**Hand-over note: visit to a tool wholesaler**

The customer supplies joinery shops, schools and repair workshops. He wants a floor-standing belt and disc sander, complete with its stand, for wood, plastics and metal fed by hand. Small shops have room for only one sanding machine.

- **Volume and cost:** 3,000 a year; works cost under €200.
- **Abrasives:** stock belts 150 x 1220 mm, which vary by 10 mm either way in length, and self-adhesive discs of 230 mm. Belt speed 9 to 13 m/s, disc rim 25 to 40 m/s.
- **Power:** 230 V, 50 Hz, from a 16 A socket. At least 650 W at the abrasive for ten minutes, then a rest. It must not restart by itself after a power cut.
- **Belt positions:** upright, flat, and locked anywhere between. Hollow curves down to 45 mm radius must be sandable on the belt.
- **Tables:** one at each abrasive, at least 250 x 125 mm at the disc and 200 x 125 mm at the belt. Both tilt from level to 45 degrees down and carry 50 N anywhere. Gap to the abrasive at most 2 mm.
- **Mitre guide:** one for both tables, 45 degrees each way.
- **Stability:** users push the upright belt with 100 N, up to 50 mm above its table. The machine isn't bolted down and must not tip.
- **Room:** 900 mm wide and 750 mm deep with the belt upright; 900 mm deep with it flat. Level tables and the flat belt 750 to 1,150 mm above the floor.
- **Mass:** at most 45 kg, so that two people can carry it.
- **Dust:** the air is full of fine wood and metal dust. Extraction hoses have bores of 37 mm for the disc, and 63 or 100 mm for the belt.
- **Guarding:** everything that moves and isn't needed for sanding is covered.
- **Belt change:** under five minutes, with no more than a screwdriver.

## Design

### Two abrasives, one speed
The speed limits settle the drive. A two-pole motor on 50 Hz turns at about 2,850 rpm under load. A 230 mm disc on its shaft then has a rim speed of π × 0.23 × 47.5 = 34 m/s, and a 74 mm drum drives the belt at 11 m/s. Both are in range, so disc and drum sit on opposite ends of one shaft, without gearing.

A four-pole motor at about 1,425 rpm loses. Its disc rim reaches only 17 m/s, and even 9 m/s at the belt needs a 121 mm drum. Separate pulleys could correct that, but they add bearings, a belt and guards to a machine with a tight cost aim.

I size the motor for 750 W, or 2.5 N·m. At the drum's 37 mm radius this pulls the belt with 68 N.

### The arm swings about the drum
The belt has to work from upright to flat. Turning the whole motor would carry the disc and its table round too. A pivot 50 mm behind the drum would change the distance between the drums by about 50 mm over the swing, far more than a tensioner should absorb. So the arm pivots on the motor's axis, on an 80 mm boss of the end shield.

The belt's tension of 368 N and the arm's weight of about 83 N, 450 N together, act some 98 mm outside the middle of this pivot. That makes 44 N·m on a 23 mm wide bearing, or about 6 MPa at its edges. Aluminium on aluminium would gall there, so a greased bronze liner 1 mm thick lies between collar and boss.

A pinch lever closes the split collar. Leaning arm and user's push together ask for about 39 N·m. With a friction of 0.1 and a collar that closes evenly, the screw needs 39 / (2π × 0.1 × 0.04) = 1.6 kN, about 2.5 N·m on the lever. A dog-point screw stops the arm upright. When it lies flat, a steel rod stands on the base.

### Keeping the belt tight
Drum centres of 494 mm give a path of 2 × 494 + π × 74 = 1,220 mm. A belt 10 mm long or short moves the idler 5 mm. The idler hangs on a sliding yoke that can go on by 10 mm, and a lever draws it back 11 mm to free the belt. The spring is 135 mm long when free and 68 mm fitted: 67 × 5.5 N/mm = 368 N. I estimate that the belt slips at about 95 N, above the working pull and below what stalls the motor. A thumbwheel beside the idler tips its axle for tracking.

The bed is a folded 3 mm steel channel whose web backs the belt. A welded brace closes it to a box against twist and carries the tensioner. The idler stays open at the top, for hollow curves.

### Tables that keep their gap
Each table tilts about its inner top edge, so the 1.5 mm gap there stays the same at every angle. The edge is bevelled underneath, which leaves about 0.5 mm to the abrasive even at 47 degrees. A hinge under the table would be simpler, but would open or close the gap as it tilts.

The disc table, 300 x 150 mm, has a trunnion and a clamp at each end. The belt table, 242 x 150 mm, is held only from the arm's bracket, so gussets carry its far end. With 50 N on its outer edge its single clamp, 42 mm from the axis, must press with 7.5 / (0.042 × 0.15) = 1.2 kN, which takes about 2 N·m. Both tables have the same T-slot for one mitre gauge.

### A closed motor for a dusty shop
An open, fan-cooled motor would run longer but draw dust through its windings. Ten minutes of use allow a closed one. It takes in 1,100 W and gives 750 W, so 350 W heat about 13.5 kg: 350 × 600 / (13.5 × 450) = 35 K on average. The windings get hotter, so a self-holding thermal protector guards them.

### Feet wide enough for the push
A push of 100 N at 1,056 mm height makes 106 N·m. Vertical legs under the 390 mm deep top would put the feet 178 mm from the middle, and 382 N × 0.178 m = 68 N·m lets the machine tip. Splayed by 10.5 degrees, the legs reach 303 mm out, which gives 116 N·m. That margin is thin: by the same sum, 84 N at the idler's height of 1,372 mm would tip the machine. So the rear feet stand 100 mm farther back, on steel outriggers: 382 N × 0.403 m = 154 N·m, or 112 N at the idler.

Each outrigger is a 3 mm channel, welded under its rear leg. When the whole weight is on the two rear feet, it carries 191 N × 0.1 m = 19 N·m, which makes about 77 MPa. DC01 yields at 140 MPa or more.

### What 3,000 a year allows
- **Stand:** legs and rails are needed 6,000 to 12,000 times a year, which pays for blanking dies. All are 2 mm DC01, folded and powder coated. The outriggers are made the same way from 3 mm sheet.
- **Bed, brace and yoke:** at 3,000 each they are laser-cut and folded, without dies.
- **Base, end shields, guard and tables:** die-cast in A380, with draft and cored ribs. The mass limit rules out iron: just 4 kg of these castings would weigh about 6.5 kg more in iron, and only 6 kg are in hand. The cost aim makes both end shields the same casting, whose boss carries the disc guard at one end and the arm at the other.
- **Pivot bracket:** its 24 mm thick collar is gravity-cast in A356, then bored.
- **Laminations:** one die stamps the rotor's from the stator's bore.
- **Drums:** cut from aluminium extrusions, crowned and balanced.
- **Hood, dust cover and mitre head:** moulded in ABS.

Bearings, springs, clamp levers, capacitor, abrasives, fasteners and the no-volt-release switch are bought.

### Order of assembly
1. Bolt the stand together. Wind the stator, press it into the shell, and close the motor with rotor, shields and tie rods.
2. Screw the motor to the base, wire it, and close the base from below.
3. Fit guard, disc, dust cover and disc table on the left.
4. Slide liner and bracket onto the right boss, then fit the drive drum.
5. Fit the bed with its tensioner and align it with four jack screws. Add belt, hood and belt table.
6. Bolt the machine to the stand.

### Check against the brief
- **Volume:** processes are chosen for 3,000 a year.
- **Works cost:** not costed. Direct drive, the shared end shield and the shared lamination die serve it, but all parts and their assembly must be priced against the €200 before release.
- **Abrasives and belt tolerance:** met. The idler needs 5 mm each way and has 10 mm outward and 11 mm inward.
- **Speeds:** met, 11 and 34 m/s.
- **650 W for ten minutes:** designed for 750 W; to be tested.
- **Supply and restart:** met, 4.8 A; the switch drops out when power fails.
- **Belt positions:** flat met, on the rod. Upright and in between, the clamp's hold against the push is to be tested.
- **Hollow curves:** met, 38 mm radius over the abrasive.
- **Table sizes, tilt and gap:** sizes and tilt met. The gap is 1.5 mm by design; the disc table can be shifted to set it, while the belt table's gap follows from its neighbours and is to be checked. Their tolerances must be added up, as they may take only 0.5 mm either way.
- **50 N on the tables:** to be tested with hand-tightened clamps.
- **Mitre guide:** met, 60 degrees each way.
- **Tipping:** met, 154 against 106 N·m. At the idler's height the machine takes 112 N. Both are to be tested with a push at each height.
- **Room:** met, 780 x 740 mm upright with the hose adapter and the outriggers, and about 810 mm deep when flat.
- **Heights:** met, 879 and 1,006 mm for the tables, 916 mm for the flat belt.
- **Mass:** 39 kg before the missing covers. These may add at most 6 kg and are still to be weighed.
- **Hoses:** all three go on, but the 63 mm hose has 3 mm of play on its 60 mm spigot and needs a clip. Dust capture is to be tested. Sparks from metal can light wood dust, so the manual must have hood, dust cover, hoses and extractor emptied between the two.
- **Dusty air:** the motor is closed and its bearings are sealed. How well switch and base keep dust out is to be tested.
- **Guarding:** missed. The belt's return run and its nip at the idler are open at the back, where the bed's screws are reached. The disc's rising half is open above its table too. The drive drum is covered, and so is the disc from 38 mm below the shaft downward; the strip between this cover and the table stays open, so that the table can tilt. Before release, covers must close all these openings but leave the idler's top free. Their clearance to the tables and the mitre gauge, at every tilt and arm position, has to be worked out. The model still lacks these covers.
- **Belt change:** to be timed. The hood's two cross-head screws must come out first, and the belt's cover must come off with the same screwdriver or by hand.

There is no brake, so the abrasives coast to rest. Their run-down must be timed before release; if it exceeds what the safety standard allows, the motor needs a brake. The closed motor needs its rests.

design.py (build123d, millimetres) builds the pieces and their assembly, and ends with product, the parts list, where each made piece names the folder of its shop programs. Its other words: bodies: what moves as one, the first standing still; joins: how the copies of a body hold; joints: a tree, each at 0 in the pose drawn; after: joints that move first; stops: copies that meet at the end of a range; loops: pins that close a linkage; couples: gears, screws, belts and cables; followers: pushed along until they touch; springs: their two ends; cables: drawn only; order: each copy with the way it comes from, and how far; show: about six seconds of the product at work; along: threaded on before the wire is fixed; in_place: wound, tied or threaded where it sits; carries: the load of its use; yearly: how many are made in a year; spec: the ratings, loads, sizes and flows of such a product; drives: what moves each axis; tools: tool points with their payload; harnesses: wires and cables with their ends, holds and runs, cut to length. Part 1 of 5:

FILE: design.py
"""Belt and disc sander with a direct-drive induction motor, on a sheet-steel stand."""

from math import asin, cos, degrees, hypot, radians, sin, sqrt, tan

from build123d import *


CUT, KEEP = Mode.SUBTRACT, Mode.INTERSECT
RIGHT, LEFT, BACK, FRONT, UP, DOWN = (1, 0, 0), (-1, 0, 0), (0, 1, 0), (0, -1, 0), (0, 0, 1), (0, 0, -1)
SIDES = (-1, 1)
CORNERS = ((-1, -1), (1, -1), (1, 1), (-1, 1))
DIAGONALS = (45, 135, 225, 315)
DRAFT, PLASTIC_DRAFT, EDGE_R, ROOT_R = 1.5, 0.6, 1.5, 1  # radii: of outside edges, and in inside corners
CLEAR = {4: 4.5, 5: 5.5, 6: 6.6, 8: 9}  # clearance holes, ISO 273
PITCH, TAP_DRILL = {4: 0.7, 5: 0.8, 6: 1, 8: 1.25}, {4: 3.3, 5: 4.2, 6: 5, 8: 6.8}

# ---- Stand: four sloping faces; "down" is measured along a face from its top edge
STAND_H, STAND_X, STAND_Y, SPLAY, STAND_T = 690, 188, 195, 10.5, 2
SPLAY_SIN, SPLAY_COS = sin(radians(SPLAY)), cos(radians(SPLAY))
SLOPE = Plane((0, 0, 0), RIGHT, (0, -SPLAY_COS, SPLAY_SIN))
TOP_RAIL_DOWN, TOP_FLANGE = 52, 52
LOW_RAIL_DOWN, LOW_RAIL_H, LOW_FLANGE, LOW_RAIL_IN = 353, 51, 14, 19.5
TOP_BOLTS, LOW_BOLT = ((23, 29), (53, 29)), (31, 376)  # in from the corner, down
NECK_HOLE, MOUNT_HOLE = 9, 10  # square for the carriage bolts; round for the base's bolts
LEG_TOP, LEG_WAIST, LEG_KNEE, LEG_END_W = (78, 10), (49, 224), (57, 351), 37  # in from the corner, down
FOOT_D, FOOT_H, FOOT_WEB, FOOT_IN, FOOT_PLATE_T = 34, 16, 7, 17, 3
FOOT_WELL, FOOT_HOLE = 15, 6.4  # for its screw
FOOT_OUT = (STAND_H - FOOT_H) * SPLAY_SIN / SPLAY_COS - FOOT_IN
OUTRIGGER_REACH, OUTRIGGER_RIM = 100, 10  # how much farther back the rear feet stand; the channel's sides, under its web
MOUNT = 155
MOUNTS = [(a * MOUNT, b * MOUNT) for a, b in CORNERS]

# ---- Base: heights from the top of the stand
AXIS_Y, AXIS_H = -42, 188
AXIS_Z = STAND_H + AXIS_H
BASE_CORNER, BASE_MID, BASE_R, BASE_WALL = 168, 183, 10, 4
NOTCH_W, NOTCH_H = 200, 4  # in the skirt, between its corners
BOLT_SEAT, BOLT_POCKET, BOLT_POCKET_AT = 23, 47, 167  # a square pocket in each corner
BOLT_FLOOR, BOLT_TUBE = 5, 15  # each bolt clamps through a tube
NECK_X, NECK_L, NECK_W, NECK_R, NECK_TOP = -37, 127, 137, 10, 147
FLARE_R, DECK_H, DECK_SLOPE, DECK_OUT = 85, 40, 3.5, 200
BAY_X, BAY_Y, BAY_FLOOR, BAY_RIB = (-120, 63), (-140, 66), 8, 2  # ribs round the electrics
BAY_SCREWS = [(x, y) for x in BAY_X for y in BAY_Y]
PLATE_T, PLATE_LAP = 1, 8  # thin sheet; the bottom plate laps over its screws
SWITCH_W, SWITCH_H, SWITCH_SCREWS, SWITCH_LEAN = 35, 71, 60, 19
CHEEK_T, CHEEK_H, SWITCH_BOW = 4.5, 7, 125  # the base's cheeks beside the switch, bowed to this radius
BEZEL, BEZEL_LEAN = (26, 51, 18), 10  # wide, high, proud
BUTTON, BUTTON_H, BUTTON_Y, BUTTON_TRAVEL = (21, 20), (15, 20), 11.5, 3  # the start button lies in the bezel, the stop button stands proud
SWITCH_BODY, SWITCH_TABS, SWITCH_SEAT = (28, 44, 34), (14, 30), 1.2
SWITCH_POCKET = (5, 14, 110, 127.5)  # from the middle: inner and outer side; then bottom and top
SWITCH_FACE = Plane((NECK_X, -124.5, 95.5), RIGHT, (0, -cos(radians(SWITCH_LEAN)), sin(radians(SWITCH_LEAN))))
CORD_SCREWS, CORD_PLATE, CORD_PLATE_T, CORD_D = 34, (50, 29), 1.5, 8.2  # the cord is H05VV-F 3G1.5
CORD_PAD, SWITCH_PAD_H = (57, 36, 8), 89  # the pads that the cord plate and the switch stand on
CORD_WINDOW, RELIEF_HOLE, PAD_WALL, PAD_CORE = 20, 16, 6.8, (13.2, 80, 125)  # core behind the pad: deep, from z, to z
RELIEF_FLATS = 14.2  # the strain relief's double-D hole keeps it from turning
RELIEF_HEAD, RELIEF_NOSE, RELIEF_SEAM = (19, 5), (13, 3), 0.3  # across, high; the seam of its hinged jaw
CORD_FACE = Plane((NECK_X, 33, 110), LEFT, BACK)
PAD_SCREWS = [(face.from_local_coords((s * x / 2, s * y / 2)), -face.z_dir) for face, x, y in ((SWITCH_FACE, 0, SWITCH_SCREWS), (CORD_FACE, CORD_SCREWS, 0)) for s in SIDES]
PAD_THREAD = 12
MOTOR_SCREWS, MOTOR_SEAT, MOTOR_BOSS = [NECK_X + s * 45 for s in SIDES], 99.5, 18
CAPACITOR_D, CAPACITOR_L, CAPACITOR_TABS = 40, 70, (18, 12)
CAPACITOR_SEAT, HANGER = (34, AXIS_Y, 31), (11, 16, 21)  # hanger's screws from the seat
HANGER_RIM = 6  # beside its screws
HANGER_SCREWS = [tuple(Vector(CAPACITOR_SEAT) + (HANGER[0], s * HANGER[1], HANGER[2])) for s in SIDES]
TAB, RING_T = (6.3, 0.8, 8), 0.8  # flat tabs to IEC 61210; ring terminals
CORD_L, PLUG, PLUG_LEAN, PLUG_TAIL = 1800, (-165, 28, 55.4), 18.5, 64  # the cord lies in a strapped hank behind the disc guard
HANK_AT, HANK_LEAN, HANK_R, HANK_BIGHT, HANK_TURNS, HANK_PITCH = (-132.6, -34, 65), 40, 28, 138, 6, CORD_D + 0.3
STRAP_W, STRAP_T = 12, 1
CORD_WAY = ((-126, 38, 102), (-92, 68, 100), (-62, 73, 104), (-42, 60, 109))
EARTHS = [(NECK_X + s * 53, 38, 50) for s in SIDES]  # for the cord and for the motor
EARTH_X, EARTH_STUD_L, EARTH_FLANGE, EARTH_WINDOW = -18, 10, (5.5, 0.8), (-8, 8, -8, 22)  # the stud under the motor, and its way through the saddle
CLIP_T, CLIP_W, CLIP_REACH, LEADS_D, SUPPRESSOR = 1.2, 10, 6.5, 5.5, (16, 30, 9)  # suppressor: across, long, between its tabs
CLIP_SCREWS = [(-106, y, 54) for y in (-24, -92)]  # for the motor's leads and the suppressor
ROOF_BOSSES, BOSS_R, BOSS_THREAD = [*EARTHS, *HANGER_SCREWS, *CLIP_SCREWS], 4, 10
BASE_BOSSES = [*ROOF_BOSSES, *[(*p, BAY_FLOOR) for p in BAY_SCREWS]]

# ---- Motor: from here on x is the product's, y and z count from the motor's axis
MOTOR_X, SHELL_L, SHELL_R, SHELL_T = -32, 160, 79, 2.5
SOCKET, SOCKET_R, SHIELD_R = 5, 78.5, 81.5  # an end shield's socket takes the shell
SHELL_LEFT_T, SHELL_MOUTH = 3, (0.15, 30, 2)  # the thicker left end stops the stator; the right end guides it in: wider by, deep, taper
SHIELD_RIM, SHOULDER, SHIELD_L = 17, 41, 65  # from its mouth: where the rim, the cone and the boss end
SHOULDER_R, BOSS_D, BOSS_PLAY = 46, 80, 0.06
HUB_R, HUB_GROOVE_R, HUB_CORES = 26.6, 35, (30.3, 5.8, 14)  # cores round the hub: radius, wide, degrees from each thread
SHIELD_X = [MOTOR_X + s * (SHELL_L / 2 - SOCKET) for s in SIDES]
TIE_R, TIE_SEAT, TIE_L, TIE_POCKET = 69, 20, 205, 15.6
TIE_BOSS, TIE_FLOOR, TIE_HOLE = 22, 5, 6.5  # hole: in the stator
GUARD_SCREW_R = 32
MOTOR_BEARING, BEARING_FLOOR, WAVE_T = (20, 47, 14, 28.6), 58, 2  # 6204: bore, outside, width, inner ring
HUB_FACE, RING_RELIEF, SHAFT_HOLE = BEARING_FLOOR - MOTOR_BEARING[2] - 2, (38, 4), 27
BEARING_X = (SHIELD_X[0] - BEARING_FLOOR + WAVE_T, SHIELD_X[1] + BEARING_FLOOR - MOTOR_BEARING[2])
STACK, STATOR_BORE, STATOR_FLAT, AIR_GAP, SLOTS, TOOTH = 70, 75, 69, 0.35, 24, 4.6
SLOT_IN, SLOT_MID, SLOT_OUT, SLOT_MOUTH = 39, 45, 53.5, 2.4  # radii: the windings part at the middle one
END_TURNS, END_TURN_R, STATOR_TIGHT = 28, 61, 0.09
LINER_T, LINER_CUFF, LINER_LAP, BAND_T, BAND_GAP = 0.25, 3, 3, 0.5, 4  # lap: of wedges and separators along the liner
SLOT_ANGLES = [(k + 0.5) * 360 / SLOTS for k in range(SLOTS)]
WOUND_SLOTS = [k for k, a in enumerate(SLOT_ANGLES) if 360 / SLOTS < a % 180 < 180 - 360 / SLOTS]  # a winding leaves the four on its poles' axis empty
BARS, BAR_D, BAR_R, BAR_FOOT, END_RING, ROTOR_BORE = 18, 6.5, 33, (2.3, 21), 20, 25  # foot: across, radius
SKEW, END_RING_R, RING_WALL, BLADE_L, BLADE_T, PIP = 360 / SLOTS, 15.5, 6, 6, 3.2, 4
ROTOR_STOCK = 0.1  # ground off bore and outside once the cage is cast in
PROTECTOR, PROTECTOR_ANGLE = (18, 7.5, 4), -95
LEAD_X, LEAD_ANGLE, LEAD_HOLE, LEAD_WINDOW = -80, -66, 12, 21  # the leads' way through shell and base
WELD_NUT, WELD_NUT_HOLE = {4: (7, 3.5), 6: (10, 5), 8: (14, 6.5)}, {4: 5, 6: 7}  # DIN 928
STUB_D, KEY, KEY_SHAFT, KEY_HUB = 17, 5, 3, 2.3  # DIN 6885 keyed shaft 17
KEY_L, KEY_X, LEAD_IN = 22, (-191, 222), 0.5

# ---- Disc side
DISC_D, DISC_X, GRIT_T, DISC_RIM = 230, -212.5, 1, 10
DISC_RIB_W, GUARD_RIBS = 4, (30, 70, 110, 150, 210, 330)
DISC_WEB, DISC_RIBS, DISC_RIB_H, DISC_HUB_D, DISC_HUB_L, DISC_WELL = 5, 6, 17, 28, 36, (23, 6.5)  # well: across, deep
GUARD_FRONT, GUARD_BACK, GUARD_R, GUARD_WALL, GUARD_HALF = -213.5, -188, 124, 4, 126
GUARD_HUB_X, GUARD_FLOOR, CHEEK_TOP = SHIELD_X[0] - SHIELD_L, GUARD_BACK - GUARD_WALL, 5
GUARD_DISH_R, GUARD_COLLAR, GUARD_HOLE = 62, 4, 30
GUARD_VENT = (-6, 6, 109, 116)  # in the top of its back: from y, to y, from z, to z
CHUTE_FRONT, CHUTE_TOP, CHUTE_ENDS = -225, -38, (-110, -95)  # ends: front, back
PLASTIC_T, TRAY_FLOOR = 2.5, (-123, -132.5)
DISC_PORT_D, DISC_PORT_FACE, DISC_PORT_END = 37, GUARD_HALF + 0.3, 174  # takes a 37 hose
DISC_PORT = (CHUTE_FRONT - PLASTIC_T + DISC_PORT_D / 2 + 0.5, TRAY_FLOOR[1] + DISC_PORT_D / 2 + 0.25)
COVER_SCREWS = [(s * 120, -69) for s in SIDES]
TABLE_T, TABLE_DEPTH, TABLE_GAP, TABLE_SKIN, TABLE_BEVEL, RIB, TILT = 17, 150, 1.5, 5, 43, 3, 45
TILT_ENDS = (-2, TILT + 2)  # each table runs past both ends of its scale, so that it can be set true
GROOVE_W, GROOVE_DEPTH, GROOVE_FIRST, GROOVE_PITCH = 7, 1.5, 19, 14.5  # four each side of the mitre slot
GROOVE_MARGINS = (7, 17, 25, 7, 7, 7, 7, 7)  # from the table's ends; two keep clear of its screws
SLOT_AT, SLOT_W, SLOT_T_W, SLOT_DEPTH = 75, 16, 21, 6  # mitre T-slot
# pockets under a table: from, to, and the skin left
TABLE_BANDS = ((4 - TABLE_DEPTH, -SLOT_AT - 13.5, TABLE_SKIN), (-SLOT_AT - 10.5, -SLOT_AT + 10.5, SLOT_DEPTH + 3.5), (-SLOT_AT + 13.5, -6, TABLE_SKIN))
TABLE_BAYS, BELT_TABLE_BAYS = (4, 3, 4), (4, 1, 2, 3)  # pockets in each band
DISC_TABLE_W, EAR_L, EAR_T, EAR_END = 300, 36, 8, -54
DISC_PIVOT = (DISC_X - GRIT_T - TABLE_GAP, 1)  # x, z of the table's inner edge
TABLE_SCREW_X, TABLE_SCREW_Y, TABLE_SINK_D = (23.5, -36), 138, 12.2
EAR_POCKETS = ((-59, -44, 125), (-28, 15, 130))  # from x, to x, from y
TABLE_SCREWS = [(x, s * TABLE_SCREW_Y) for s in SIDES for x in TABLE_SCREW_X]
# each trunnion floats 0.7 each way on its screws and captive nuts, which takes up the castings' scatter and their paint; the rear one is set over a feeler
TRUNNION_PLAY, SQUARE_NUT, NUT_SEAT, NUT_FLOAT = 0.2, (8, 4), -11.5, 0.8  # nut DIN 557 M5: wide, high; its float before paint
NUT_FLOOR, NUT_WALL = -17, 2.2  # a boss under the flange closes each nut's channel, below the screw's tip
TRUNNION_Y = (-GUARD_HALF, GUARD_HALF + TRUNNION_PLAY)
EJECTOR_MARK, EJECTOR_MARKS = (5, 0.3), ((-8, -31), (-45, -36), (-45, -12))  # across, deep; two on the plate and one on the flange
CLAMP_R, CLAMP_ANGLE, CLAMP_SLOT, SLOT_RIM, TRUNNION_T = 46, -79, 11, (2.5, 1.5), 7  # rim: wide, high
CLAMP_BOSS, CLAMP_THREAD = 15, 20  # in the guard
TRUNNION_TOP, TRUNNION_TOE, TRUNNION_KEEL = 28.5, (41, -44), (-7, -65)  # its outline, from the tilt axis
SCALE_BEVEL, TICK_W, TICK_DEPTH, TICK_STEP = 4.5, 0.8, 0.5, 5  # step: degrees
TRUNNION_TICKS, INDEX = (69, 20, 27), (71, 9, 1)  # radius of their middles; then short and long, or long and wide
ARC_RIB_R, ARC_RIB_W, ARC_RIB_H, ARC_RIB_ENDS = 30, 6, 2.5, (-125, -45)  # on the trunnion
ARC_GROOVE_ENDS, ARC_PLAY, ARC_DRAFT = (-95, ARC_RIB_ENDS[1] + TILT_ENDS[1]), 0.7, 5  # in the guard; paint takes 0.3 of the play
MITRE_Y, MITRE_ANGLE, MITRE_SWING = -40, -30, 60  # as set; degrees each way
MITRE_R, MITRE_H, MITRE_SLOT_R, MITRE_SLOT, MITRE_TICKS = 64, 13, 42, 8, (4, 7)  # ticks: short, long
FENCE_TOP_L, FENCE_H, FENCE_Y, FENCE_NOTCH = 92, 39, (-6, 12), (34, 8, 11)  # notch: from the middle, wide, deep
MITRE_WALL, MITRE_WELL, SCALE_STEP = 3, 17, 2
BAR_ENDS, BAR_SINK, BAR_LIFT, MITRE_POINTER_Y = (-82, 144), 0.2, 0.6, -75  # lift: its play under the lips of the T-slot
BAR_PLAY = 0.4  # across the painted T-slot; paint and zinc take 0.14 to 0.26 of it
PIN_D, PIN_SEAT, PIN_HEAD = 6, 5, (10, 2)

# ---- Belt arm, upright
DRUM_D, DRUM_L, CROWN, CENTRES, BELT_W, BELT_X = 74, 153, 0.4, 494, 150, 194
SPLICE_Z, SPLICE_ANGLE = 449, -22
DRUM_X, DRUM_RECESS = BELT_X - DRUM_L / 2, 14
DRUM_WALL, DRUM_SPOKE, DRUM_HUB, DRUM_WELL = 4, 3.5, 29, 68
DRUM_COVER_X, COVER_PLAY = (DRUM_X, DRUM_X + DRUM_L - DRUM_RECESS), 0.2
TUBE_BORE, CAP_SEAT, CAP_RECESS = 67, (69, 12), 1  # seat: across, deep
CAP_HUB, CAP_WALL, CAP_RIBS, CAP_TIGHT, IDLER_BORE = (38, 21), 2.5, 6, 0.09, 27  # hub: across, long
SHAFT_ENDS = (DISC_X + DISC_WELL[1] + 1, DRUM_X + DRUM_L - DRUM_RECESS - 1)
SHAFT_TAPS, SHAFT_THREAD, SHAFT_CHAMFER = (6, 8), 17, 0.8  # the M6 is left-handed, so that the drag tightens both end screws
# each end screw clamps its hub through a steel spacer against a bearing's inner ring: the spacers' bore and outside, and their ends
SPACER, SPACER_X = (20, 26), ((DISC_X + DISC_HUB_L, BEARING_X[0]), (BEARING_X[1] + MOTOR_BEARING[2], DRUM_X))
# the shaft's ground seats: from x, to x, diameter; those of the bearings 6204 are k5
SHAFT_SEATS = sorted([(SHAFT_ENDS[0], SPACER_X[0][0] + LEAD_IN, STUB_D - 0.02), (DRUM_X - LEAD_IN, SHAFT_ENDS[1], STUB_D - 0.02),
                      *[(x, x + MOTOR_BEARING[2], 20.01) for x in BEARING_X], (MOTOR_X - STACK / 2, MOTOR_X + STACK / 2, ROTOR_BORE + 0.05)])
SHAFT_NECKS = ((19.8, 3, 1), (24.5, 0, 2), (27, 0, 0), (19.8, 1, 3))  # between the seats: diameter, and length of the taper at each end
BED_W, BED_T, BED_BACK, BED_START, PLATEN_END, BED_END = 172, 3, 38, 44, 473, 519
BED_LEFT, BED_RIGHT, PLATEN_BACK = BELT_X - BED_W / 2, BELT_X + BED_W / 2, BED_T - DRUM_D / 2
AXLE_SLOT, PLATEN_RELIEF = 12, 8  # how far each reaches back for the idler
RAMP_W, RAMP_L, RAMP_ANGLE = DRUM_L + 2, 8, 10  # both ends of the platen are ground to lead the belt on and off
RAMPS = ((BED_START, 1), (PLATEN_END - PLATEN_RELIEF, -1))  # z of each end, and the way its ramp rises
BRACE_Z, BRACE_W, BRACE_FLANGE = (165, 424), BED_W - 2 * BED_T, 24  # the brace closes the bed's channel to a box
BRACKET_X = SHIELD_X[1] + SHOULDER
BRACKET_T = BED_LEFT - BRACKET_X
BRACKET_MID, BRACKET_STOCK = BRACKET_X + BRACKET_T / 2, 1
COLLAR_R, BRACKET_Y, BRACKET_TOP, TOWER_Y, TOWER_TOP = 51, (-33, 40), 163, 8, 193
BRACKET_CORE = ((-5, 54), (17, 54), (17, 90), (26, 90), (26, 136), (17, 136), (17, 156), (-5, 156), (-5, 136), (-25, 136), (-25, 100), (-5, 100))
PINCH_Y, LUG_END, LUG_H, SLIT, ARM_SWING = -66, -77, 16, 3, 90
# the collar turns on a slit, greased bronze liner, which the stop screw's dog keys; the taut belt and the arm's weight put 1.9 kN on each of its edges
PIVOT_LINER_T, PIVOT_LINER_W, PIVOT_LINER_GAP, DOG_HOLE = 1, BRACKET_T - 2 * LEAD_IN, 5, 5.8  # gap: degrees, at the collar's slit
COLLAR_BORE, GREASE_HOLES = BOSS_D + 2 * PIVOT_LINER_T, (18, 3, 5.5)  # holes that keep the grease: how many, across, from the middle
PINCH_SPOT, PINCH_SEAT, BRACKET_SINK_D = 18, 1.5 - LUG_H, 9.5
STOP_DOG, STOP_SLOT, STOP_ANGLE, STOP_L = (5.5, 4), (5.9, 3.5), ARM_SWING / 2 - 90, 12  # dog: across, long; slot: wide, deep
STOP_LIFT = 0.9  # of the dog over the slot's floor
BED_SCREWS = [(y, z) for y in (-23, 26) for z in (70, 146)]
JACK_SCREWS = [(y, z) for y in (-14, 33) for z in (80, 155)]
ROD_D, ROD_Z, ROD_IN, ROD_REACH, ROD_CAP = 14, 180, 16, 155, (19, 17, 4)  # cap: across, long, floor
ROD_X, ROD_HOLE, ROD_SCREW_Y, ROD_SINK_D = BRACKET_T / 2 + 1.5, (ROD_D + 0.1, ROD_IN + 6), BRACKET_Y[1] - 8, 7
BELT_PIVOT = (-DRUM_D / 2 - GRIT_T - TABLE_GAP, 128)  # y, z of the table's inner edge
BELT_TABLE_W, QUADRANT_R, QUADRANT_T, QUADRANT_TICKS = 242, 64, 7, (5, 8)  # ticks: short, long
QUADRANT_SLOT_R, QUADRANT_CLAMP, QUADRANT_SLOT_ENDS = 42, -66, (-147, -30)  # degrees about the tilt axis
GUIDE_R, GUIDE_PINS, GUIDE_PIN_D, GUIDE_GROOVE = 23, (-42, -94), 4, (8.3, 4.5)  # groove: wide, deep; it runs out at both ends
GUIDE_ARC, GUIDE_ARC_T, GUIDE_PIN_L, GUIDE_PIN_SINK = (8, -100, -30), 4, (14, 10), 0.3  # the steel arc that runs in it: wide, from, to
STOP_GROOVE, STOP_START, STOP_END = (4.4, 7.8), 10, GUIDE_PINS[0] + TILT_ENDS[0] + 0.4  # in the groove's floor: its end stops the longer pin
GUSSET_Y, GUSSET_T, GUSSET_H, GUSSET_L = -46, 4, 35, 180  # under the belt table, from its quadrant
STRUT_Y, STRUT_H, STRUT_ANGLE = -22.5, 24, -43  # a second gusset runs aslant toward the front, against twist
BELT_TABLE_BANDS = (*TABLE_BANDS[:2], (TABLE_BANDS[2][0], GUSSET_Y - GUSSET_T / 2, TABLE_SKIN), (GUSSET_Y + GUSSET_T / 2, *TABLE_BANDS[2][1:]))
HEEL, HEEL_H = (27, 33), 3.5  # the stop face lies between these distances from the tilt axis
POINTER_R, POINTER_ANGLE = 75, -13
HOOD_X, HOOD_TOP, HOOD_BEAD, HOOD_NOTCH = BRACKET_X + 1, 68, 1.5, (-28, 17)  # notch: from z, to z
HOOD_R, HOOD_HALF, HOOD_FLARE, HOOD_DRAFT = 58.5, 53.5, 7, 1.1  # at its mouth
HOOD_SCREWS = [(s * 19, 52) for s in SIDES]
PORT, PORT_D, PORT_L = (10, -15), 60, 30  # takes a 63 hose
ADAPTER_D, ADAPTER_STEPS, ADAPTER_LUG, ADAPTER_SLIT = 99, (47, 82, 130), (9, 38, 9.5), 3.5  # takes a 100 hose; lug: x, y, half height
LUG_SEAT, LUG_WELLS = 4.8, ((11, -4), (8.5, 5))  # z of the wells' floors; lower and upper well: wide, and its end from the screw
ADAPTER_X, ADAPTER_SEAM = BED_RIGHT + PLASTIC_T + 2.5, (0.6, 0.15)  # the seam of its mould: wide, high
IDLER_BEARING, AXLE_END_D, AXLE_X, CAP_DEPTH = (12, 32, 10, 18.4), 8, (96, 312.5), 10.5  # 6201
KNURL_D, KNURL_L = 7.6, 10  # under each cap; the eye bolt passes over it
AXLE_CAP, AXLE_CAP_CORE = (22, 18.6), (10.6, 15.4)  # across: flange and dome; inside and outside of its core
IDLER_SEAT, AXLE_D = IDLER_BEARING[1] - 0.02, IDLER_BEARING[0] - 0.01  # N7 and g6
IDLER_BEARING_X = (DRUM_X + DRUM_RECESS - IDLER_BEARING[2], DRUM_X + DRUM_L - DRUM_RECESS)
CLIP_GROOVE_D, CLIP_GROOVE_W, END_FLOAT = 11.5, 1.1, 0.2  # for a circlip DIN 471 12 x 1
CIRCLIP_X = (IDLER_BEARING_X[0] - END_FLOAT - 1, IDLER_BEARING_X[1] + IDLER_BEARING[2] + END_FLOAT)
AXLE_GROOVES, AXLE_FLATS = [x + 0.5 - CLIP_GROOVE_W / 2 - AXLE_X[0] for x in CIRCLIP_X], 9
LEVER_PIVOT, LEVER_ANGLE, LEVER_SWING, LEVER_T, LEVER_W = (220, 365), -58, 65, 5, 16  # pivot: x, z
TAKE_UP = 10  # the closed lever's roller stands this far off the yoke, which can thus go on for a belt 20 too long
GRIP_AT, GRIP_ANGLE, GRIP_L, GRIP_W, GRIP_WALL = 54.5, -10, 24, (24, 42), 2  # its middle from the lever's knee; wide at its two ends
LEVER_HUB, LEVER_KNEE, LEVER_TIP, GRIP_KEY = 26, 87, GRIP_AT + 9, 4  # tip: from the knee; a hole in it keys the grip
GRIP = Pos(LEVER_KNEE, 0) * Rot(0, 0, GRIP_ANGLE - LEVER_ANGLE) * Pos(GRIP_AT, 0)
CRANK_R, CRANK_ANGLE, CRANK_PIN, ROLLER_D, ROLLER_PLAY = 41, 209, (6, 10), 12, 0.2  # the open lever stands 4 degrees past centre
RETRACT = CRANK_R * (1 + sin(radians(CRANK_ANGLE))) - TAKE_UP
LEVER_WAVE = (10.2, 16, 0.8)  # a wave washer keeps the unloaded lever from rattling: bore, outside, fitted height
# the spring pushes the yoke with 368 N, left of the belt's middle, so that the yoke always leans on the same flanks of its guides
SPRING_X, SPRING_SEAT, SPRING_L, SPRING_D, SPRING_WIRE = 170, 232, 68, 25, 3.2  # z of its seat; fitted length; mean diameter
SEAT_W, SEAT_T, SEAT_SHOULDER, TONGUE_W, TONGUE_L, TONGUE_PLAY = 32, 4, 5, 20, 140, 1  # the yoke's tongue runs through spring and seat
YOKE_ENTRY = TONGUE_L - SPRING_L + 2  # how far above its place the yoke is laid in
YOKE_T, YOKE_EAR, YOKE_TOP, GUIDE_Z, BUSH_D, BUSH_PLAY = 4, 38, 452, 185, 10, 0.4
YOKE_STEM, YOKE_HEAD, YOKE_TAPER = (38, TAKE_UP + 14), 36, 40  # stem: wide, and its end from the lower guide
YOKE_SLOT, CRANK_SLOT = (-TAKE_UP, 12), (-37, 4)  # from where to where each bush and the crank's roller can run
WINDOW_PLAY, WINDOW_R = 1.5, 10  # beside the roller in the yoke's window, and its inner corner
SLOT_PLAY, FORK_PLAY = 0.2, 0.4  # across the slots that guide, and across the fork, which only keeps the axle from turning
FORK_Y, FORK_NECK, FORK_TIP = (-8, 21), 20, 10  # neck: over the yoke's top; tip: over the axle
YOKE_Y, SPRING_Y, EAR_X = -LEVER_T / 2 - YOKE_T, -(LEVER_T + YOKE_T) / 2, BED_LEFT + BED_T + 1
FLATS_END, LEVER_BORE = EAR_X + YOKE_T + 0.2 - AXLE_X[0], BUSH_D + 0.1
TRACK_X, TRACK_Z, WHEEL_D, WHEEL_T, WHEEL_HUB = 297, YOKE_TOP - 3, 30, 6, 14  # the wheel turns wholly outside the bed
WHEEL_HUB_D, WHEEL_SEAT_D, BED_SLOT = 22, 18, 7  # the bed's slots for bracket and lever pass no finger, and the hub screens the upper one
TRACK_T, TRACK_ARM, TRACK_EAR, TRACK_RIM = 10, LEVER_T, 11, 8  # the bracket: thick, its arm wide, round the spigot, past its screws
SPIGOT_D, SPIGOT_HOLE, SPIGOT_L, WHEEL_CLIP, WHEEL_BORE, WHEEL_THREAD = 12, 12.2, TRACK_T + 3.5, TRACK_T + 0.5, 8.5, 12
TRACK_SCREWS, TRACK_SCREW_Z, TRACK_SPRING_L, EYE_BOLT_L = (230, 262), TRACK_Z - TRACK_T / 2, 20, 90


# ======================================================================== sketch helpers
def polar(r, angle, centre=(0, 0)):
    return (centre[0] + r * cos(radians(angle)), centre[1] + r * sin(radians(angle)))


def closed(edges):
    """The face inside these edges, looking up."""
    face = Face(Wire(edges))
    return face if face.normal_at().Z > 0 else -face


def outline(*corners):
    """A polygon through corners (x, y), or (x, y, radius) where one is rounded."""
    points, runs = [Vector(c[:2]) for c in corners], []
    for i, (point, corner) in enumerate(zip(points, corners)):
        if len(corner) == 2:
            runs.append([point])
            continue
        a, b = ((points[(i + k) % len(points)] - point).normalized() for k in SIDES)
        half, r = radians(a.get_angle(b)) / 2, corner[2]
        runs.append([point + a * (r / tan(half)), point + (a + b).normalized() * (r / sin(half) - r), point + b * (r / tan(half))])
    edges = []
    for run, following in zip(runs, runs[1:] + runs[:1]):
        if len(run) == 3:
            edges.append(Edge.make_three_point_arc(*run))
        if (following[0] - run[-1]).length > 1e-6:
            edges.append(Edge.make_line(run[-1], following[0]))
    return closed(edges)


def window(x0, x1, y0, y1, r=0):
    """A rectangle between two x and two y, with corners of radius r."""
    return outline(*[(x, y, r) if r else (x, y) for x, y in ((x0, y0), (x1, y0), (x1, y1), (x0, y1))])


def sector(r0, r1, a0, a1, centre=(0, 0), round_ends=False):
    """Part of a ring, from angle a0 up to a1."""
    inner, outer = ([polar(r, a, centre) for a in (a0, (a0 + a1) / 2, a1)] for r in (r0, r1))
    ends = []
    for k, angle, way in ((0, a0, -90), (2, a1, 90)):
        tip = polar((r1 - r0) / 2, angle + way, polar((r0 + r1) / 2, angle, centre))
        ends.append(Edge.make_three_point_arc(inner[k], tip, outer[k]) if round_ends else Edge.make_line(inner[k], outer[k]))
    return closed([Edge.make_three_point_arc(*inner), ends[1], Edge.make_three_point_arc(*outer), ends[0]])


def arc_slot(r, width, a0, a1, centre=(0, 0)):
    return sector(r - width / 2, r + width / 2, a0, a1, centre, round_ends=True)


def lean(depth, draft=DRAFT):
    """How far a drafted face leans over this depth."""
    return abs(depth) * tan(radians(draft))


def stud_slot(r, width, stud, a0, a1, grow=0):
    """An arc slot whose ends stop a stud at the angles a0 and a1, grown all round."""
    short = degrees((width - stud) / 2 / r) - 0.05
    return arc_slot(r, width + 2 * grow, a0 + short, a1 - short)


def bent(t, *points):
    """Section of sheet t thick that lies to the left of the points, bent to an inside radius of t."""
    points = [Vector(p) for p in points]
    lefts = [Vector(UP).cross(b - a).normalized() for a, b in zip(points, points[1:])]
    near, far = [], []
    for point, a, b in zip(points, lefts[:1] + lefts, lefts + lefts[-1:]):
        other, turn = point + (a + b) * (t / (1 + a.dot(b))), a.cross(b).Z
        radii = ((), ()) if abs(turn) < 1e-9 else ((2 * t,), (t,)) if turn > 0 else ((t,), (2 * t,))
        near.append((point.X, point.Y, *radii[0]))
        far.append((other.X, other.Y, *radii[1]))
    return outline(*near, *far[::-1])


def rod(d, start, end):
    """A cylinder from point to point, for a boss or a hole."""
    way = Vector(end) - Vector(start)
    return Solid.make_cylinder(d / 2, way.length, Plane(start, z_dir=way))


def cone(d, start, end, draft=DRAFT):
    """A boss or a cored hole that is d across at its start, and widens toward its end."""
    way = Vector(end) - Vector(start)
    return Solid.make_cone(d / 2, d / 2 + way.length * tan(radians(draft)), way.length, Plane(start, z_dir=way))


def turned(*corners):
    """A round piece about z, from the corners (r, z) of its half section."""
    with BuildPart() as part:
        with BuildSketch(Plane.XZ):
            add(outline(*corners))
        revolve(axis=Axis.Z)
    return part.part


def drafted(face, depth, angle=DRAFT, r=0):
    """A boss, or the room of a pocket, that narrows from the face over depth; its far edges are rounded to r."""
    root = Plane(face.center(), z_dir=face.normal_at() * depth)
    with BuildPart() as part:
        extrude(face, abs(depth), root.z_dir)
        draft(part.faces().filter_by(root, reverse=True), root, angle)
        if r:
            fillet(part.edges().group_by(Axis(root.location))[-1], r)
    return part.part


def creases(part, inside=False):
    """The edges at which two faces of a part meet at an angle; or only its inside corners."""
    normals = {}
    for face in part.faces():
        for edge in face.edges():
            normals.setdefault(edge, []).append(face.normal_at(edge @ 0.5))
    turns = {edge: first.cross(others[0]).dot(edge % 0.5) for edge, (first, *others) in normals.items() if others}
    return ShapeList(edge for edge, turn in turns.items() if (-turn if inside else abs(turn)) > 0.1)


def roots(builder):
    """The inside corners round the feature that was added last."""
    last = builder.edges(Select.LAST)
    return creases(builder, inside=True).filter_by(lambda edge: edge in last)


def tapped(d, start, way, depth):
    """A blind tapped hole, drilled three pitches deeper than its thread."""
    start, way = Vector(start), Vector(way)
    return [rod(d, start, start + way * depth), rod(TAP_DRILL[d], start + way * depth, start + way * (depth + 3 * PITCH[d]))]


def across(x):
    """Sketch plane (y, z) at x; it extrudes to the right."""
    return Plane.YZ.offset(x)


def facing(y):
    """Sketch plane (x, z) at y; it extrudes to the front."""
    return Plane.XZ.offset(-y)


def on_slope(inward, down):
    """A point of a stand face, from the face's upper left corner."""
    return (inward - down * SPLAY_SIN, -down)


def slope_section(depth, z):
    """(y, z) of the stand's front face at height z, depth under its skin."""
    return (depth / SPLAY_COS + z * SPLAY_SIN / SPLAY_COS, z)


# ======================================================================== stand
def make_leg():
    t, height = STAND_T, STAND_H - FOOT_H - FOOT_PLATE_T
    heel, end = 3 * t * SPLAY_COS, (height - 2 * t * SPLAY_SIN) / SPLAY_COS
    corner = Axis((3 * t / SPLAY_COS, 3 * t / SPLAY_COS, 0), (SPLAY_SIN, SPLAY_SIN, SPLAY_COS))
    with BuildPart() as leg:
        with BuildSketch(SLOPE.offset(-t)) as side:
            with BuildLine():
                Polyline([on_slope(*p) for p in (LEG_TOP, (heel, LEG_TOP[1]), (heel, end), (LEG_END_W, end), LEG_KNEE)])
                ThreePointArc([on_slope(*p) for p in (LEG_KNEE, LEG_WAIST, LEG_TOP)])
            make_face()
            fillet([side.vertices().sort_by_distance((*on_slope(*p), 0))[0] for p in (LEG_TOP, LEG_KNEE)], 3)
            with Locations([on_slope(*p) for p in (*TOP_BOLTS, LOW_BOLT)]):
                RectangleRounded(NECK_HOLE, NECK_HOLE, 1, mode=CUT)
        flange = extrude(amount=t, dir=-SLOPE.z_dir)
        root = min(flange.faces().filter_by(GeomType.PLANE), key=lambda face: (round(face.normal_at().X), -face.area))
        revolve(root, corner.reverse(), 90 - degrees(asin(SPLAY_SIN**2)))
        mirror(flange, Plane((0, 0, 0), z_dir=(1, -1, 0)))
    return leg.part


def make_foot_plate():
    """Welded under both flanges of a front leg; its origin is on the foot's screw."""
    corner, r = 1.5 * STAND_T - FOOT_IN, FOOT_D / 2
    with BuildPart() as plate:
        with BuildSketch():
            add(outline((corner, corner, 3), (r, corner, 2), (r, r, r), (corner, r, 2)))
            Circle(CLEAR[6] / 2, mode=CUT)
        extrude(amount=FOOT_PLATE_T)
    return plate.part


def make_outrigger():
    """A channel welded under both flanges of a rear leg, with the foot at its far end; its origin is under the leg, as a foot plate's."""
    t, r = FOOT_PLATE_T, FOOT_D / 2
    half = r + 2 * t
    with BuildPart() as outrigger:
        with BuildSketch(facing(-r)):
            add(bent(t, (half, -OUTRIGGER_RIM), (half, t), (-half, t), (-half, -OUTRIGGER_RIM)))
        extrude(amount=-(OUTRIGGER_REACH + 2 * r))
        fillet(outrigger.edges().filter_by(Axis.X).group_by(Axis.Z)[0], 5)
        add(rod(CLEAR[6], (0, OUTRIGGER_REACH, -1), (0, OUTRIGGER_REACH, t + 1)), mode=CUT)
    return outrigger.part


def stand_rail(half, depth, top, down, flange, inset, bolts, relief=0):
    """An angle rail in a face 2 x half wide: its web lies depth under the skin, its flange at height top, cut back by relief."""
    with BuildPart() as rail:
        with BuildSketch(Plane.YZ):
            knee = slope_section(depth, top)
            add(bent(STAND_T, (knee[0] + flange, top), knee, slope_section(depth, -down * SPLAY_COS)))
        extrude(amount=half + down, both=True)
        with BuildSketch(SLOPE):
            start = -top / SPLAY_COS + 2 * STAND_T
            edge = [(on_slope(inset + relief, start)[0], flange - start), on_slope(inset + relief, start), on_slope(inset, start + 4), on_slope(inset, down + 5)]
            add(outline(*[(x - half, y) for x, y in edge], *[(half - x, y) for x, y in edge[::-1]]))
            with Locations([(s * (half - on_slope(*p)[0]), -p[1]) for p in bolts for s in SIDES]):
                RectangleRounded(NECK_HOLE, NECK_HOLE, 1, mode=CUT)
        extrude(amount=2 * flange, both=True, mode=KEEP)
    return rail.part


def top_rail(half, reach, top, inset, relief):
    with BuildPart() as rail:
        add(stand_rail(half, 0, top, TOP_RAIL_DOWN, TOP_FLANGE, inset, TOP_BOLTS, relief))
        fillet(rail.edges().group_by(Axis.Y)[-1].sort_by(SortBy.LENGTH)[:2], 5)
        with Locations([(s * MOUNT, reach - MOUNT) for s in SIDES]):
            Hole(MOUNT_HOLE / 2)
    return rail.part


def lower_rail(half):
    return stand_rail(half, 2 * STAND_T, -LOW_RAIL_DOWN * SPLAY_COS, LOW_RAIL_DOWN + LOW_RAIL_H, LOW_FLANGE, LOW_RAIL_IN, [LOW_BOLT])


def make_top_front_rail():
    return top_rail(STAND_X, STAND_Y, 0, 0, 0)


def make_top_side_rail():
    return top_rail(STAND_Y, STAND_X, -STAND_T, STAND_T + 0.5, 2.5)


def make_lower_front_rail():
    return lower_rail(STAND_X)


def make_lower_side_rail():
    return lower_rail(STAND_Y)


def make_foot():
    r, seat, well, hole = FOOT_D / 2, FOOT_H - FOOT_WEB, FOOT_WELL / 2, FOOT_HOLE / 2
    with BuildPart() as foot:
        with BuildSketch(Plane.XZ):
            add(outline((well + 0.5, 0), (r - 1, 0, 2), (r, FOOT_H, 1), (hole, FOOT_H), (hole, seat), (well, seat)))
        revolve(axis=Axis.Z)
    return foot.part


# ======================================================================== base
def base_plan(wall):
    """The base's square with bowed sides, wall inside its skin."""
    corner, mid = BASE_CORNER - wall, BASE_MID - wall
    with BuildSketch() as plan:
        with BuildLine():
            for angle in DIAGONALS:
                ThreePointArc(polar(corner * sqrt(2), angle), polar(mid, angle + 45), polar(corner * sqrt(2), angle + 90))
        make_face()
        fillet(plan.vertices(), BASE_R - wall)
    return plan.sketch


def flare(half, wall):
    """Section of the pedestal, wall inside its skin: the neck blends into the sloping deck."""
    foot, knee = half + lean(NECK_TOP - DECK_H) - wall, DECK_H - wall
    side = [(foot + DECK_OUT, -1), (foot + DECK_OUT, knee - lean(DECK_OUT, DECK_SLOPE)), (foot, knee, FLARE_R + wall), (half - wall, NECK_TOP - 4 * wall)]
    return outline(*[(s * x, *rest) for s in SIDES for x, *rest in side[::s]])


def pedestal(wall):
    """Neck, flare and deck, rounded at their four hips and hollowed for the motor; with a wall, the room under them."""
    with BuildPart() as body:
        extrude(facing(AXIS_Y) * Pos(NECK_X, 0) * flare(NECK_L / 2, wall), 2 * BASE_MID, both=True)
        extrude(across(NECK_X) * Pos(AXIS_Y, 0) * flare(NECK_W / 2, wall), 2 * BASE_MID, both=True, mode=KEEP)
        fillet(body.edges().filter_by(Plane.XZ, reverse=True).filter_by(Plane.YZ, reverse=True), NECK_R - wall)
        add(rod(2 * (SHELL_R + wall), (NECK_X - NECK_L, AXIS_Y, AXIS_H), (NECK_X + NECK_L, AXIS_Y, AXIS_H)), mode=CUT)
    return body.part


def bow(half, top, floor):
    """A side view of the switch or its cheeks: flat at floor, and bowed over the top."""
    ends = top - SWITCH_BOW + sqrt(SWITCH_BOW**2 - half**2)
    corners = [(half, ends), (half, floor), (-half, floor), (-half, ends)]
    return closed([Edge.make_three_point_arc(corners[-1], (0, top), corners[0]), *(Edge.make_line(a, b) for a, b in zip(corners, corners[1:]))])


def bolt_pockets(grow=0):
    with BuildSketch() as pockets:
        with Locations([(a * BOLT_POCKET_AT, b * BOLT_POCKET_AT) for a, b in CORNERS]):
            RectangleRounded(BOLT_POCKET + 2 * grow, BOLT_POCKET + 2 * grow, BASE_R + grow)
    return pockets.sketch


def switch_pad():
    """The bowed boss that the switch is let into, in the switch's own axes."""
    half, root = SWITCH_W / 2 + CHEEK_T, -10
    with BuildPart() as pad:
        extrude(Plane.YZ * bow(SWITCH_PAD_H / 2, CHEEK_H, root), half + 1, both=True)
        add(drafted(Pos(0, 0, root) * window(-half, half, -SWITCH_H, SWITCH_H), 20, 4), mode=KEEP)
        fillet(pad.edges().filter_by(GeomType.LINE, reverse=True), EDGE_R)
    return pad.part


def base_outside():
    """The base as seen from above, not yet hollow."""
    with BuildPart() as outside:
        add(pedestal(0))
        add(drafted(base_plan(0).face(), NECK_TOP + 1), mode=KEEP)
        add([drafted(Pos(0, 0, BOLT_SEAT + DECK_H) * face, -DECK_H, 2 * DRAFT, ROOT_R) for face in bolt_pockets(lean(DECK_H, 2 * DRAFT)).faces()], mode=CUT)
        fillet(creases(outside).filter_by_position(Axis.Z, 1, BOLT_SEAT + DECK_H), EDGE_R)
        # pads for the switch and the cord plate
        with BuildSketch(CORD_FACE.offset(-CORD_PAD[2]), mode=Mode.PRIVATE) as pad:
            SlotOverall(*CORD_PAD[:2])
        add([SWITCH_FACE * switch_pad(), drafted(pad.sketch.face(), CORD_PAD[2], 10 * DRAFT)])
        fillet(creases(outside, inside=True), ROOT_R)
        with BuildPart(mode=CUT) as recess:
            with BuildSketch(SWITCH_FACE):
                RectangleRounded(SWITCH_W + 0.8, SWITCH_H + 0.4, ROOT_R)
            with BuildSketch(Plane(Pos(0, -2 * CHEEK_H) * SWITCH_FACE.location)):
                RectangleRounded(SWITCH_W + 2, SWITCH_H + 2, ROOT_R)
            loft(ruled=True)
            fillet(recess.edges().group_by(Axis(SWITCH_FACE.location))[0], ROOT_R / 2)
    return outside.part


def base_room():
    """The hollow underside, with its ribs and bosses left standing"""
    half, whole, rim = BAY_RIB / 2, (-BASE_MID, BASE_MID), BASE_WALL - 1.3
    ribs = [(x - half, x + half, *whole) for x in BAY_X]
    ribs += [(*ends, y - half, y + half) for y, ends in ((BAY_Y[0], BAY_X), (BAY_Y[1], whole), (AXIS_Y, (-BASE_MID, BAY_X[0])), (AXIS_Y, (BAY_X[1], BASE_MID)))]
    with BuildSketch(Plane.XY.offset(BAY_FLOOR)) as cells:
        add(base_plan(BASE_WALL))
        add([*bolt_pockets(BASE_WALL).faces(), *[window(*rib) for rib in ribs]], mode=CUT)
        with Locations(BAY_SCREWS):
            Circle(BOSS_R, mode=CUT)
    with BuildPart() as mouth:
        add(drafted((base_plan(rim) - bolt_pockets(rim)).face(), BAY_FLOOR))
        fillet(creases(mouth).filter_by_position(Axis.Z, 1, BAY_FLOOR + 1), ROOT_R)
    with BuildPart() as room:
        add(pedestal(BASE_WALL))
        add(Compound([drafted(face, NECK_TOP - 2 * BAY_FLOOR) for face in cells.sketch.faces()]), mode=KEEP)
        add([cone(MOTOR_BOSS, (x, AXIS_Y, MOTOR_SEAT), (x, AXIS_Y, NECK_TOP), 3 * DRAFT) for x in MOTOR_SCREWS], mode=CUT)
        add([cone(2 * BOSS_R, p, (*p[:2], MOTOR_SEAT), 2) for p in ROOF_BOSSES], mode=CUT)
        fillet(creases(room).filter_by_position(Axis.Z, BAY_FLOOR + 1, NECK_TOP), ROOT_R)
        depth, low, high = PAD_CORE
        behind_pad = Pos(NECK_X, CORD_FACE.origin.Y - PAD_WALL, low) * window(-CORD_PLATE[0] / 2, CORD_PLATE[0] / 2, -depth, 0, 2)
        add([mouth.part, drafted(behind_pad, high - low, DRAFT, ROOT_R / 2)])
    return room.part

def base_holes():
    """Cored from below: the notches between the corners that the skirt stands on, the wells under the bolts' seats, and the holes for bolts, leads and earth stud."""
    with BuildPart() as wells:
        add([drafted(face, BOLT_SEAT - BOLT_FLOOR) for face in bolt_pockets().faces()])
        add(drafted(base_plan(BASE_WALL).face(), BOLT_SEAT), mode=KEEP)
        add([cone(BOLT_TUBE, (*p, 0), (*p, BOLT_SEAT)) for p in MOUNTS], mode=CUT)
        fillet(creases(wells).filter_by_position(Axis.Z, 1, BOLT_SEAT), ROOT_R)
    with BuildPart() as holes:
        add([drafted(Rot(0, 0, angle) * window(-NOTCH_W / 2, NOTCH_W / 2, -2 * BASE_MID, 2 * BASE_MID), NOTCH_H, 5, EDGE_R) for angle in (0, 90)])
        add(wells.part)
        add([cone(CLEAR[8], (*p, BOLT_SEAT), (*p, 0)) for p in MOUNTS])
        add([cone(CLEAR[8], (x, AXIS_Y, AXIS_H - SHELL_R + 1), (x, AXIS_Y, MOTOR_SEAT - 1), 2 * DRAFT) for x in MOTOR_SCREWS])
        y, z = polar(SHELL_R, LEAD_ANGLE, (AXIS_Y, AXIS_H))
        add(cone(LEAD_WINDOW, (LEAD_X, y, z + 8), (LEAD_X, y, z - 10), 3 * DRAFT))
        add(drafted(Pos(EARTH_X, AXIS_Y, AXIS_H - SHELL_R - BASE_WALL - 1) * window(*EARTH_WINDOW, 6), 3 * BASE_WALL, 3 * DRAFT))
    return holes.part


def base_windows():
    """Cored from the front and the back: the openings for the switch and the cord, and a pocket each side of the switch's upper screw"""
    inner, outer, low, high = SWITCH_POCKET
    with BuildPart() as windows:
        with BuildSketch(Plane(SWITCH_FACE.offset(-4).origin + (0, 16, 0), RIGHT, FRONT)):
            RectangleRounded(SWITCH_BODY[0] + 0.5, SWITCH_BODY[1] + 1, 2)
        with BuildSketch(Plane(CORD_FACE.offset(-3).origin - (0, 12, 0), LEFT, BACK)):
            Circle(CORD_WINDOW / 2)
        extrude(amount=BASE_MID + 30, taper=-2 * DRAFT)
        mouth = facing(AXIS_Y - NECK_W / 2 - CHEEK_H) * Pos(NECK_X, 0)
        add([drafted(mouth * window(s * inner, s * outer, low, high, 2), -CHEEK_H, 2 * DRAFT, ROOT_R) for s in SIDES])
    return windows.part


def make_base():
    with BuildPart() as base:
        add(base_outside())
        add([base_holes(), base_windows()], mode=CUT)
        add([rod(4, point, point + way * PAD_THREAD) for point, way in PAD_SCREWS], mode=CUT)
        add([hole for p in BASE_BOSSES for hole in tapped(4, p, UP, BOSS_THREAD)], mode=CUT)
        add(base_room(), mode=CUT)
    return base.part


def make_bottom_plate():
    with BuildPart() as plate:
        with BuildSketch():
            add(window(*[end + s * PLATE_LAP for ends in (BAY_X, BAY_Y) for s, end in zip(SIDES, ends)], 6))
            with Locations(BAY_SCREWS):
                Circle(CLEAR[4] / 2, mode=CUT)
        extrude(amount=PLATE_T)
    return plate.part


def make_capacitor_hanger():
    x, y, z = HANGER
    with BuildPart() as hanger:
        with BuildSketch(Plane.XZ):
            add(bent(CORD_PLATE_T, (x + HANGER_RIM, z), (0, z), (0, -2 * HANGER_RIM)))
        extrude(amount=y + HANGER_RIM, both=True)
        ends = hanger.edges().filter_by(Axis.X).group_by(Axis.Z)[0] + hanger.edges().filter_by(Axis.Z).group_by(Axis.X)[-1]
        fillet(ends, 4)
        add([rod(CLEAR[8], (0, 0, 0), (x, 0, 0)), *[rod(CLEAR[4], (x, s * y, 0), (x, s * y, z)) for s in SIDES]], mode=CUT)
    return hanger.part


def relief_hole():
    with BuildSketch() as hole:
        Circle(RELIEF_HOLE / 2)
        Rectangle(RELIEF_FLATS, 2 * RELIEF_HOLE, mode=KEEP)
    return hole.sketch


def make_cord_plate():
    with BuildPart() as plate:
        with BuildSketch():
            SlotOverall(*CORD_PLATE)
            add(relief_hole(), mode=CUT)
            with GridLocations(CORD_SCREWS, 0, 2, 1):
                Circle(CLEAR[4] / 2, mode=CUT)
        extrude(amount=CORD_PLATE_T)
    return plate.part


# ======================================================================== motor
def make_motor_shell():
    end, (play, depth, taper) = SHELL_L / 2, SHELL_MOUTH
    stop, seat, spigot = SHELL_R - SHELL_LEFT_T, SHELL_R - SHELL_T, SOCKET_R - 0.02
    with BuildPart() as shell:
        with BuildSketch():
            add(outline((-end, spigot), (-end, stop), (-STACK / 2, stop), (-STACK / 2, seat), (end - depth - taper, seat), (end - depth, seat + play),
                        (end - taper, seat + play), (end, seat + play + lean(taper, 10)), (end, spigot)))
            add(window(SOCKET - end, end - SOCKET, spigot, SHELL_R))  # between the spigots for the shields
        revolve(axis=Axis.X)
        add([rod(CLEAR[8], (x - MOTOR_X, 0, 0), (x - MOTOR_X, 0, -2 * SHELL_R)) for x in MOTOR_SCREWS], mode=CUT)
        add(rod(LEAD_HOLE, (LEAD_X - MOTOR_X, 0, 0), (LEAD_X - MOTOR_X, *polar(2 * SHELL_R, LEAD_ANGLE))), mode=CUT)
    return shell.part


def stop_slot():
    """The quarter slot under the boss, for the dog that keeps the arm on and stops it upright"""
    (width, depth), r, x = STOP_SLOT, BOSS_D / 2, SHOULDER + BRACKET_T / 2
    mouth, sweep = width / 2 + lean(depth + 2, 5), ARM_SWING + 2 * degrees(asin(STOP_DOG[0] / BOSS_D)) + 0.7
    with BuildPart() as slot:
        with BuildSketch(Plane.XY.rotated((-90 - sweep / 2, 0, 0))):
            add(outline((x - mouth, r + 2), (x - width / 2, r - depth), (x + width / 2, r - depth), (x + mouth, r + 2)))
        revolve(axis=Axis.X, revolution_arc=sweep)
        fillet(slot.edges(), 0.5)
    return slot.part


def tie_niches(width, floor, r):
    """Four niches that open outward, round the tie rods."""
    niche = drafted(across(SHOULDER) * window(TIE_R - width / 2, 2 * TIE_R, -width / 2, width / 2, width / 2 - 0.1), floor - SHOULDER, 2 * DRAFT, r)
    return [Rot(a, 0, 0) * niche for a in DIAGONALS]


def shield_casting(stock=0):
    """An end shield before it is bored, with this stock on its boss."""
    boss, end, groove = (BOSS_D - BOSS_PLAY) / 2 + stock, SHIELD_L + stock, HUB_FACE + 5
    root = (SHOULDER + stock, boss + 0.7 * stock, ROOT_R) if stock else (SHOULDER, boss)
    outside = [(0, SHIELD_R), (SHIELD_RIM, SHIELD_R - 0.5, 3), (SHOULDER - 4, SHOULDER_R, EDGE_R), (SHOULDER + stock, SHOULDER_R - 0.2), root, (end - 1, boss), (end, boss - 1)]
    inside = [(0, SHELL_R - 2), (SHIELD_RIM - 2, SHELL_R - 2.7, 2), (SHOULDER - 2, HUB_GROOVE_R + 0.5, 3), (groove, HUB_GROOVE_R, EDGE_R), (groove, HUB_R + 0.2, 0.5), (HUB_FACE, HUB_R)]
    core_r, core_w, web = HUB_CORES
    with BuildPart() as shield:
        with BuildSketch():
            add(outline((0, 0), *outside, (end, 0)))
        revolve(axis=Axis.X)
        # cored from inside round the bearing hub, the tie rods and the tapped bosses
        with BuildPart(mode=CUT) as room:
            with BuildSketch():
                add(outline((0, 0), *inside, (HUB_FACE, 0)))
            revolve(axis=Axis.X)
            add(tie_niches(TIE_BOSS, TIE_SEAT - TIE_FLOOR, 2), mode=CUT)
            fillet(creases(room).filter_by_position(Axis.X, 1, SHOULDER), ROOT_R)
            add([drafted(across(HUB_FACE) * arc_slot(core_r, core_w, a + web, a + 90 - web), SHIELD_L - 4 - HUB_FACE, 2.5, 1.5) for a in DIAGONALS])
        add(tie_niches(TIE_POCKET, TIE_SEAT, ROOT_R), mode=CUT)
        add(stop_slot(), mode=CUT)
    return shield.part
